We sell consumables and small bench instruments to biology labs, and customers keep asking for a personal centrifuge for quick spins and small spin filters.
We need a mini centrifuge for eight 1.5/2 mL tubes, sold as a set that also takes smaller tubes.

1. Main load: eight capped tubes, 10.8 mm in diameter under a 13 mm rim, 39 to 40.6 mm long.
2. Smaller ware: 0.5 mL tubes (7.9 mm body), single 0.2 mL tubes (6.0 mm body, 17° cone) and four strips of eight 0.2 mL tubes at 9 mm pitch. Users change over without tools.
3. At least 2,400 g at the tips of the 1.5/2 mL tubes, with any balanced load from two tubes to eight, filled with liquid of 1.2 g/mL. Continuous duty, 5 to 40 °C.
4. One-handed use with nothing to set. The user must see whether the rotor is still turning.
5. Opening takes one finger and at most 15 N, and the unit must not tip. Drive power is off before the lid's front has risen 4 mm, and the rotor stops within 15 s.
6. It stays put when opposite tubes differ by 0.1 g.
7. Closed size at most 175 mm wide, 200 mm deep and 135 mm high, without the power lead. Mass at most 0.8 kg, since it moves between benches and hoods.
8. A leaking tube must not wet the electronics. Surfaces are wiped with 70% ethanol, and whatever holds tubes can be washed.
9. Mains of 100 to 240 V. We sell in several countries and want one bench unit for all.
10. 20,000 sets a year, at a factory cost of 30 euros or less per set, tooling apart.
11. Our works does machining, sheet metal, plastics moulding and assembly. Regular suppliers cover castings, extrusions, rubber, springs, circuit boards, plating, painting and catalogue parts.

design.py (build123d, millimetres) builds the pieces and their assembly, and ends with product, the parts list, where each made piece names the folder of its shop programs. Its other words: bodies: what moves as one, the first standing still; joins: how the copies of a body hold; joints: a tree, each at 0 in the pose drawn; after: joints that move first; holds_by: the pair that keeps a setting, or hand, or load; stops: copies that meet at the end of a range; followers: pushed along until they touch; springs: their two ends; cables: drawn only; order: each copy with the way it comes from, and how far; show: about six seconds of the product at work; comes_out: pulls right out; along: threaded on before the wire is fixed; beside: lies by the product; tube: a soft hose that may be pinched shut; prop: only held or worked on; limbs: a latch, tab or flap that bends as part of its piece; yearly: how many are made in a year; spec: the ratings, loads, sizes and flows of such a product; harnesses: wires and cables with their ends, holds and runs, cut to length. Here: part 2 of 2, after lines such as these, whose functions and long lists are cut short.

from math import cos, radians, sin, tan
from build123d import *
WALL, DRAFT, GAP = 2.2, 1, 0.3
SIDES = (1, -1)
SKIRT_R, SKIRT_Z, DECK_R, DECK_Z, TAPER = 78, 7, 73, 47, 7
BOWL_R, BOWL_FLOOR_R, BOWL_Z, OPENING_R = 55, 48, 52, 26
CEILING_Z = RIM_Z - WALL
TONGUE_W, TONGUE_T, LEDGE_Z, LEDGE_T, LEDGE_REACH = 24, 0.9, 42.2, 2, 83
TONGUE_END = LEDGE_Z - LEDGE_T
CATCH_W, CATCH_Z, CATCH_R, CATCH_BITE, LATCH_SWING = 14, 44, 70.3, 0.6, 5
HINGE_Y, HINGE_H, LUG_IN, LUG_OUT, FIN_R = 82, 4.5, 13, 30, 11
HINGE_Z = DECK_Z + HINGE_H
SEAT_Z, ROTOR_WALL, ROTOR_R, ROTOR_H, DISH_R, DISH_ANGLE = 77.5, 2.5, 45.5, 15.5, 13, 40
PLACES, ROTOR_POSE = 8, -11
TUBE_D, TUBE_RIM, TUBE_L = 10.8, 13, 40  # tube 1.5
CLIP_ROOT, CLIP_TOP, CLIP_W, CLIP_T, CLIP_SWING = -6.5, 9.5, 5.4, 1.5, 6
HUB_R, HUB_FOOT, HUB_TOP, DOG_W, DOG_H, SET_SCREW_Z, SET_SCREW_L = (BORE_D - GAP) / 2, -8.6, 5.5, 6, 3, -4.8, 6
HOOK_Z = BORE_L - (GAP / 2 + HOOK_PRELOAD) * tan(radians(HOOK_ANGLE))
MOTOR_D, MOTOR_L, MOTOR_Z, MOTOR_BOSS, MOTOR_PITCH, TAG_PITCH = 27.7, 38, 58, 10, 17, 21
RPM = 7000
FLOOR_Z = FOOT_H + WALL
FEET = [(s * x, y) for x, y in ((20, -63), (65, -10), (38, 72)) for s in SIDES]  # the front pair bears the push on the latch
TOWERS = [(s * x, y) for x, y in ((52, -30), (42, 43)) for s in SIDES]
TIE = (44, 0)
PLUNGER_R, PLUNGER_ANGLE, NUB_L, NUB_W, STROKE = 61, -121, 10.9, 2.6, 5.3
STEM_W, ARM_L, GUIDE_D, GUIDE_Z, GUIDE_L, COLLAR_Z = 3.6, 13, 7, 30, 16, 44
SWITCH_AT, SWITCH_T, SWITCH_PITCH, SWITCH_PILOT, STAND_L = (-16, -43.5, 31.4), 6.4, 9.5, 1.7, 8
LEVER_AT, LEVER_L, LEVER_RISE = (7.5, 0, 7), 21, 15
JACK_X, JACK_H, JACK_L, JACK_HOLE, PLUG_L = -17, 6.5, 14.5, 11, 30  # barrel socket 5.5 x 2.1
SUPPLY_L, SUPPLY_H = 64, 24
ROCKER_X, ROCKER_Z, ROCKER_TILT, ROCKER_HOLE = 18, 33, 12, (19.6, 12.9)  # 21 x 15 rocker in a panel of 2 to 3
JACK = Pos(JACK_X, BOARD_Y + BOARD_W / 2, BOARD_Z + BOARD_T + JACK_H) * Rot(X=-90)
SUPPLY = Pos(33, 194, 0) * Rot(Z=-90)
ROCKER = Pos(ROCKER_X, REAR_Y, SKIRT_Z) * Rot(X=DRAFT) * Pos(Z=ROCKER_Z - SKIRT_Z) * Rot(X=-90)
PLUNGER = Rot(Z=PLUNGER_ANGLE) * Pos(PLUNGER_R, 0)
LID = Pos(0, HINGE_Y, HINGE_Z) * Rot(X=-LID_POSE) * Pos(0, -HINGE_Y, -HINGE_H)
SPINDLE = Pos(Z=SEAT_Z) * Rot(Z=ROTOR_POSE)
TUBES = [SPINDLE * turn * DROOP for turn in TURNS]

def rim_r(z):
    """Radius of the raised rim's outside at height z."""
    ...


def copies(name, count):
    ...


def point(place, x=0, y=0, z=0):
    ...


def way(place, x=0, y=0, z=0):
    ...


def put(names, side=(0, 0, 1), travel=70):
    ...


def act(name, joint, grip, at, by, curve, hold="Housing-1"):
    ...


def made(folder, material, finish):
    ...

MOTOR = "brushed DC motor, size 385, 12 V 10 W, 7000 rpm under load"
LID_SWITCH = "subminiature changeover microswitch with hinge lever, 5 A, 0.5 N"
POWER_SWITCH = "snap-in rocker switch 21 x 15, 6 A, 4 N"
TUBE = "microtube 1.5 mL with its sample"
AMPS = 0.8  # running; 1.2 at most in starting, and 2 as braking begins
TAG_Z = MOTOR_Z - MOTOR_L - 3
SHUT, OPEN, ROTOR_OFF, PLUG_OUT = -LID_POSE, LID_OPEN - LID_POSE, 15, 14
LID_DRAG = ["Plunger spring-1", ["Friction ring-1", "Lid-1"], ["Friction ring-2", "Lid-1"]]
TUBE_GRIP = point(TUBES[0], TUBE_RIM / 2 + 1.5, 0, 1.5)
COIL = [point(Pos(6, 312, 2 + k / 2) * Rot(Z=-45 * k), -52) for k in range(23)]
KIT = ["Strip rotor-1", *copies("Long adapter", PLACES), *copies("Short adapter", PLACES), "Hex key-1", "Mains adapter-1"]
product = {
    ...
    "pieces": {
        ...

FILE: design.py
        "Hub": made("hub", "acetal (POM)", "white plastic"),
        "Hub core": made("hub_core", "brass C360", "brass"),
        "Motor cover": made("motor_cover", "TPE", "black plastic"),
        "Motor plate": made("motor_plate", "steel DC01", "zinc steel"),
        "Isolator": made("isolator", "rubber NR", "black rubber"),
        "Foot": made("foot", "rubber NBR", "black rubber"),
        "Plunger": made("plunger", "acetal (POM)", "white plastic"),
        "Plunger spring": made("plunger_spring", "stainless steel 304", "stainless steel"),
        "Drive board": made("drive_board", "FR4", "green plastic"),
        "Motor": {"bought": MOTOR, "material": "steel", "finish": "zinc steel", "grams": 70, "threads": [
            {"male": False, "d": 2.5, "pitch": 0.45, "from": [s * MOTOR_PITCH / 2, 0, 0], "to": [s * MOTOR_PITCH / 2, 0, -5]}
            for s in SIDES]},
        "Motor shaft": {"bought": MOTOR, "material": "steel", "finish": "steel", "grams": 4},
        "Lid switch": {"bought": LID_SWITCH, "finish": "black plastic", "grams": 1.8},
        "Switch lever": {"bought": LID_SWITCH, "finish": "stainless steel", "grams": 0.2},
        "Power switch": {"bought": POWER_SWITCH, "material": "PA6", "finish": "black plastic", "grams": 3},
        "Rocker": {"bought": POWER_SWITCH, "material": "PA6", "finish": "black plastic", "grams": 1},
        "Mains adapter": {"bought": "plug-top power adapter, 24 V DC 20 W output", "finish": "black plastic", "grams": 85},
        "DC socket": {"bought": "DC barrel socket 5.5 x 2.1, through-hole, 8 N", "finish": "black plastic", "grams": 1.5},
        "DC plug": {"bought": "barrel plug 5.5 x 2.1 on the adapter's lead", "finish": "black plastic", "grams": 5},
        "Hex key": {"bought": "ISO 2936 hex key 1.5, long", "material": "steel", "finish": "chrome", "grams": 2},
        "Hinge pin": {"bought": "ISO 8743 centre-grooved pin 3 x 30", "material": "stainless steel 304",
                      "finish": "stainless steel", "grams": 1.7},
        "Friction ring": {"bought": "ORING 4x2", "material": "rubber EPDM"},  # 80 Shore A
        "Washer": {"bought": "fender washer 3.2 x 15 x 1", "material": "steel", "finish": "zinc steel", "grams": 1.3},
        "Lock washer": {"bought": "DIN 6798 A serrated lock washer 2.7 x 5.5 x 0.4", "material": "steel",
                        "finish": "zinc steel", "grams": 0.05},
        "Housing screw": {"bought": "TAPPING 2.9x9.5"},
        "Isolator screw": {"bought": "TAPPING 2.9x9.5"},
        "Board screw": {"bought": "TAPPING 2.9x9.5"},
        "Switch screw": {"bought": "TAPPING 2.2x13"},
        "Motor screw": {"bought": "ISO7045 M2.5x5"},
        "Set screw": {"bought": "ISO4026 M3x6"},  # with a nylon locking patch to DIN 267-28
        "Tube": {"bought": TUBE, "material": "PP medical", "finish": "white clear plastic", "grams": 1, "prop": True},
        "Sample": {"bought": TUBE, "material": "water", "finish": "#cf9f5f plastic", "grams": 1.2, "prop": True},
    },
    "bodies": {
        "frame": ["Base-1", "Housing-1"],
        "lid": ["Lid-1"],
        "spindle": ["Motor shaft-1", "Hub core-1", "Hub-1", "Set screw-1"],
        "rotor": ["Rotor-1", *copies("Tube", PLACES)[1:], *copies("Sample", PLACES)[1:]],
        "plunger": ["Plunger-1"],
        "lever": ["Switch lever-1"],
        "rocker": ["Rocker-1"],
        "tube": ["Tube-1", "Sample-1"],
        "plug": ["DC plug-1"],
    },
    "joins": [
        ["Hub-1", "Hub core-1", "overmould"],
        ["Motor cover-1", "Housing-1", "snap"],
        ["Power switch-1", "Housing-1", "snap"],
        ["DC socket-1", "Drive board-1", "solder"],
        *[[tube, "Rotor-1", "rests"] for tube in copies("Tube", PLACES)[1:]],
        *[[pin, "Housing-1", "press"] for pin in copies("Hinge pin", 2)],
        *[[foot, "Base-1", "snap"] for foot in copies("Foot", len(FEET))],
        *[[isolator, "Motor plate-1", "snap"] for isolator in copies("Isolator", 4)],
    ],
    "joints": [
        {"name": "lid", "type": "hinge", "on": "frame", "moves": "lid", "at": [0, HINGE_Y, HINGE_Z], "axis": [-1, 0, 0],
         "range": [SHUT, OPEN], "holds_by": ["Friction ring-1", "Lid-1"]},
        {"name": "spindle", "type": "hinge", "on": "frame", "moves": "spindle", "at": [0, 0, MOTOR_Z], "axis": [0, 0, 1]},
        # The rotor pushes the clips aside going on; they hold it with 30 N at rest, until both are pinched
        {"name": "rotor", "type": "slide", "on": "spindle", "moves": "rotor", "at": [0, 0, SEAT_Z], "axis": [0, 0, 1],
         "range": [0, ROTOR_OFF], "comes_out": True, "holds_by": ["clip 1", "Rotor-1"],
         "after": {"lid": OPEN}},
        {"name": "plunger", "type": "slide", "on": "frame", "moves": "plunger", "at": point(PLUNGER, z=GUIDE_Z),
         "axis": [0, 0, -1], "range": [0, STROKE]},
        {"name": "lever", "type": "hinge", "on": "frame", "moves": "lever", "at": point(Pos(SWITCH_AT), *LEVER_AT),
         "axis": [0, -1, 0], "range": [0, LEVER_RISE]},
        {"name": "rocker", "type": "hinge", "on": "frame", "moves": "rocker", "at": point(ROCKER), "axis": way(ROCKER, y=1),
         "range": [0, 2 * ROCKER_TILT], "holds_by": ["Rocker-1", "Power switch-1"]},
        # All eight tubes slide out like this one, and swing out to 45 degrees when they spin
        {"name": "tube", "type": "slide", "on": "rotor", "moves": "tube", "at": point(TUBES[0]), "axis": way(TUBES[0], z=1),
         "range": [0, TUBE_L], "comes_out": True, "after": {"lid": OPEN}},
        {"name": "plug", "type": "slide", "on": "frame", "moves": "plug", "at": point(JACK), "axis": [0, 1, 0],
         "range": [0, PLUG_OUT], "comes_out": True},
    ],
    "limbs": [  # they bend along their length, the latch until it meets the sill, the clips the hub's cap
        {"name": "latch", "of": "Housing-1", "at": [0, TONGUE_T / 2 - rim_r(CEILING_Z), CEILING_Z], "axis": [1, 0, 0],
         "box": [[-TONGUE_W / 2 - GAP, -LEDGE_REACH - 1, TONGUE_END - 1],
                 [TONGUE_W / 2 + GAP, -BOWL_R - 5, CEILING_Z - 0.1]],
         "range": [0, LATCH_SWING]},
        *[{"name": f"clip {k}", "of": "Hub-1", "at": point(SPINDLE, s * (HUB_R - CLIP_T / 2), 0, CLIP_ROOT),
           "axis": way(SPINDLE, y=-s),
           "box": [[s * 7 - 2, -CLIP_W / 2 - 0.1, CLIP_ROOT + 0.1], [s * 7 + 2, CLIP_W / 2 + 0.1, CLIP_TOP + 1]],
           "range": [0, CLIP_SWING]} for k, s in enumerate(SIDES, 1)],
    ],
    "stops": [
        {"joint": "lid", "at": SHUT, "between": ["Lid-1", "Housing-1"]},
        {"joint": "lid", "at": OPEN, "between": ["Lid-1", "Housing-1"]},
        {"joint": "plunger", "at": 0, "between": ["Plunger-1", "Housing-1"]},
        {"joint": "rotor", "at": 0, "between": ["Rotor-1", "Hub-1"]},
    ],
    "followers": [
        *[{"joint": clip, "between": [clip, "Rotor-1"], "toward": -1} for clip in ("clip 1", "clip 2")],
        {"joint": "latch", "between": ["latch", "Lid-1"], "toward": -1},
        {"joint": "plunger", "between": ["Plunger-1", "Lid-1"], "toward": -1},
        {"joint": "lever", "between": ["Switch lever-1", "Plunger-1"], "toward": -1},
    ],
    "springs": [{"copy": "Plunger spring-1", "from": ["frame", point(PLUNGER, z=GUIDE_Z)],
                 "to": ["plunger", point(PLUNGER, z=COLLAR_Z)]}],
    "harnesses": [
        {"name": "Motor leads", "after": "@drive",
         "ends": {"board": {"board": "Drive board-1", "ref": "J4"},
                  "motor": {"on": "Motor-1", "by": "solder", "at": [0, 1.4, TAG_Z], "out": [0, 1, 0], "row": [1, 0, 0],
                            "pitch": TAG_PITCH}},
         "runs": [["board", 70, [-13, 38, 30], [-4, 24, 18], "motor"]],
         "wires": [["MOTOR", "board.1", "motor.1", "AWG24 red", AMPS], ["GND", "board.2", "motor.2", "AWG24 black", AMPS]]},
        {"name": "Lid switch leads", "after": "Switch screw-1",
         "ends": {"board": {"board": "Drive board-1", "ref": "J3"},
                  "switch": {"on": "Lid switch-1", "by": "solder", "at": point(Pos(SWITCH_AT), z=-7), "out": [0, 0, -1],
                             "row": [-1, 0, 0], "pitch": 8}},
         "holds": {"tie": {"tie": "Base-1", "at": [*TIE, FLOOR_Z + 5.6], "along": [0, -1, 0]}},
         "runs": [["board", 68, [24, 38, 28], [40, 20, 13], "tie", 106, [32, -35, 9], [2, -48, 8], "switch"]],
         "wires": [["MOTOR", "board.2", "switch.1", "AWG24 yellow", AMPS], ["+12V", "board.1", "switch.2", "AWG24 red", AMPS],
                   ["BRAKE", "board.3", "switch.3", "AWG24 blue", AMPS]]},
        {"name": "Rocker leads", "after": "Plunger-1",
         "ends": {"board": {"board": "Drive board-1", "ref": "J2"},
                  "switch": {"on": "Power switch-1", "by": "spade 4.8", "at": point(ROCKER, z=-12), "out": way(ROCKER, z=-1),
                             "row": [1, 0, 0], "pitch": 7}},
         "runs": [["board", 115, [-24, 52, 40], [-5, 40, 42], [15, 50, 38], "switch"]],
         "wires": [["SWITCHED", "board.1", "switch.1", "AWG24 red", AMPS], ["FUSED", "board.2", "switch.2", "AWG24 red", AMPS]]},
        {"name": "Adapter lead",
         "ends": {"supply": {"on": "Mains adapter-1", "by": "lead", "at": point(SUPPLY, 0, -SUPPLY_L / 2, SUPPLY_H / 2),
                             "out": way(SUPPLY, y=-1)},
                  "plug": {"on": "DC socket-1", "drawn": "DC plug-1", "by": "barrel", "at": point(JACK, z=PLUG_L),
                           "out": [0, 1, 0]}},
         "runs": [["supply", 1200, [-16, 215, 3], [-36, 262, 2], *COIL, [-26, 245, 9], [-30, 200, 3], [-24, 165, 6], "plug"]],
         "cables": [{"kind": "2x0.34 cable", "d": 3.5, "from": "supply", "to": "plug",
                     "cores": [["VIN", "1", "1", "red", AMPS], ["GND", "2", "2", "black", AMPS]]}]},
    ],
    "beside": KIT,
    "order": [
        put("Base-1"),
        put(copies("Foot", len(FEET)), (0, 0, -1), 15),
        {"group": "board", "steps": [put("Drive board-1"), put("DC socket-1")]},
        put("@board"),
        put(copies("Board screw", 4)),
        put(["Lid switch-1", "Switch lever-1"]),
        put(copies("Switch screw", 2), (0, -1, 0), 40),
        {"group": "drive", "steps": [
            put("Motor plate-1"),
            put(copies("Isolator", 4), (0, 0, -1), 15),
            put(["Motor-1", "Motor shaft-1"], (0, 0, -1)),
            put(copies("Lock washer", 2)),
            put(copies("Motor screw", 2))]},
        put("@drive"),
        put(copies("Washer", 4)),
        put(copies("Isolator screw", 4)),
        put("Plunger spring-1"),
        put("Plunger-1"),
        {"group": "top", "steps": [
            put("Housing-1"),
            put("Motor cover-1"),
            put(["Power switch-1", "Rocker-1"], way(ROCKER, z=1), 30)]},
        put("@top", travel=90),
        put(copies("Housing screw", len(TOWERS)), (0, 0, -1)),
        {"group": "hub", "steps": [put("Hub core-1"), put("Hub-1")]},  # joined in the mould
        put("@hub"),
        put("Set screw-1", way(SPINDLE, y=-1), 20),
        *[put(f"Friction ring-{k}", (s, 0, 0), 30) for k, s in enumerate(SIDES, 1)],
        {"put": ["Lid-1"], "path": [way(LID, y=-12), [0, 0, 70]]},
        *[put(f"Hinge pin-{k}", (s, 0, 0), 50) for k, s in enumerate(SIDES, 1)],
        put("Rotor-1", travel=ROTOR_OFF),
        *[{"put": [f"Tube-{k}", f"Sample-{k}"], "path": [way(place, z=50), [0, -130, 0]]} for k, place in enumerate(TUBES, 1)],
        put("DC plug-1", (0, 1, 0), 20),
        put(KIT),
    ],
    "show": [
        {"move": {"rocker": 2 * ROCKER_TILT}, "seconds": 0.2},
        {"move": {"lid": SHUT}, "seconds": 1},
        {"move": {"spindle": 2160}, "seconds": 3},
        {"move": {"latch": LATCH_SWING}, "seconds": 0.2},
        {"move": {"lid": OPEN}, "seconds": 1.2},
        {"move": {"latch": 0, "tube": TUBE_L}, "seconds": 0.8},
    ],
    "spec": {
        "volts": 24, "watts": 20, "rpm": RPM, "grams": 600, "range_c": [5, 40],
        "rcf": 2680,  # the tips of the swung-out tubes run on a radius of 49 mm
        "mates": [["Rotor-1", "tube 1.5 hole"], ["Rotor-1", "tube 2 hole"],
                  ["Long adapter-1", "tube 0.5 hole"], ["Strip rotor-1", "pitch 9"]],
        "wetted": copies("Tube", PLACES), "meets": ["water", "ethanol"],
        "work": [{"drive": "lid", "by": "hand", "out": "plunger", "travel": STROKE}],
        "loads": [{"joint": "spindle", "newton_metres": 0.03}],  # starting and braking
        "acts": [
            act("plug in the supply", "plug", "DC plug-1", point(JACK, z=14), ["DC socket-1"],
                [[PLUG_OUT, 0], [9.5, 0], [6, 8], [0, 8]]),
            act("push the rotor on", "rotor", "Rotor-1", point(SPINDLE, 29.5, 0, ROTOR_H), ["clip 1", "clip 2"],
                [[ROTOR_OFF, -0.4], [4.4, -0.4], [2.1, 7], [1.9, 2], [0.3, 2], [0, -5]]),
            act("load a tube", "tube", "Tube-1", TUBE_GRIP, [["Tube-1", "Rotor-1"]],
                [[TUBE_L, -0.02], [0, -0.02]], "Rotor-1"),
            act("shut the lid", "lid", "Lid-1", point(LID, 0, 2 - DECK_R, 10), ["latch", *LID_DRAG],
                [[OPEN, 0.9], [0, 0.5], [SHUT + 2.2, 0.2], [SHUT + 2, 1.6], [SHUT + 0.6, 3.1], [SHUT + 0.3, 8], [SHUT, 4]]),
            act("key press", "rocker", "Rocker-1", point(ROCKER, 5, 0, 5), ["Power switch-1"],
                [[0, 0], [10, 4], [14, 0], [2 * ROCKER_TILT, 1]]),
            act("press the latch ledge", "latch", "Housing-1", [0, 2 - LEDGE_REACH, LEDGE_Z], ["latch"],
                [[0, 0], [LATCH_SWING, 5]], "Base-1"),
            act("lift the lid", "lid", "Lid-1", point(LID * Rot(Z=20), 0, 1 - DECK_R), LID_DRAG,
                [[SHUT + 2, -0.1], [SHUT + 3, 1.2], [0, 0.9], [OPEN, 0.5]]),
            act("tube from hole", "tube", "Tube-1", TUBE_GRIP, [["Tube-1", "Rotor-1"]],
                [[0, 0.03], [TUBE_L, 0.02]], "Rotor-1"),
            act("pinch the rotor clips", "clip 1", "Hub-1", point(SPINDLE, HUB_R, 0, CLIP_TOP - 1.5), ["clip 1"],
                [[0, 0], [CLIP_SWING, 5.3]]),  # both clips move together
            act("lift off the freed rotor", "rotor", "Rotor-1", point(SPINDLE, ROTOR_R - 0.5, 0, 1.5), [["Rotor-1", "Hub-1"]],
                [[HOOK_Z + 2, 0.4], [ROTOR_OFF, 0.4]]),
        ],
    },
}
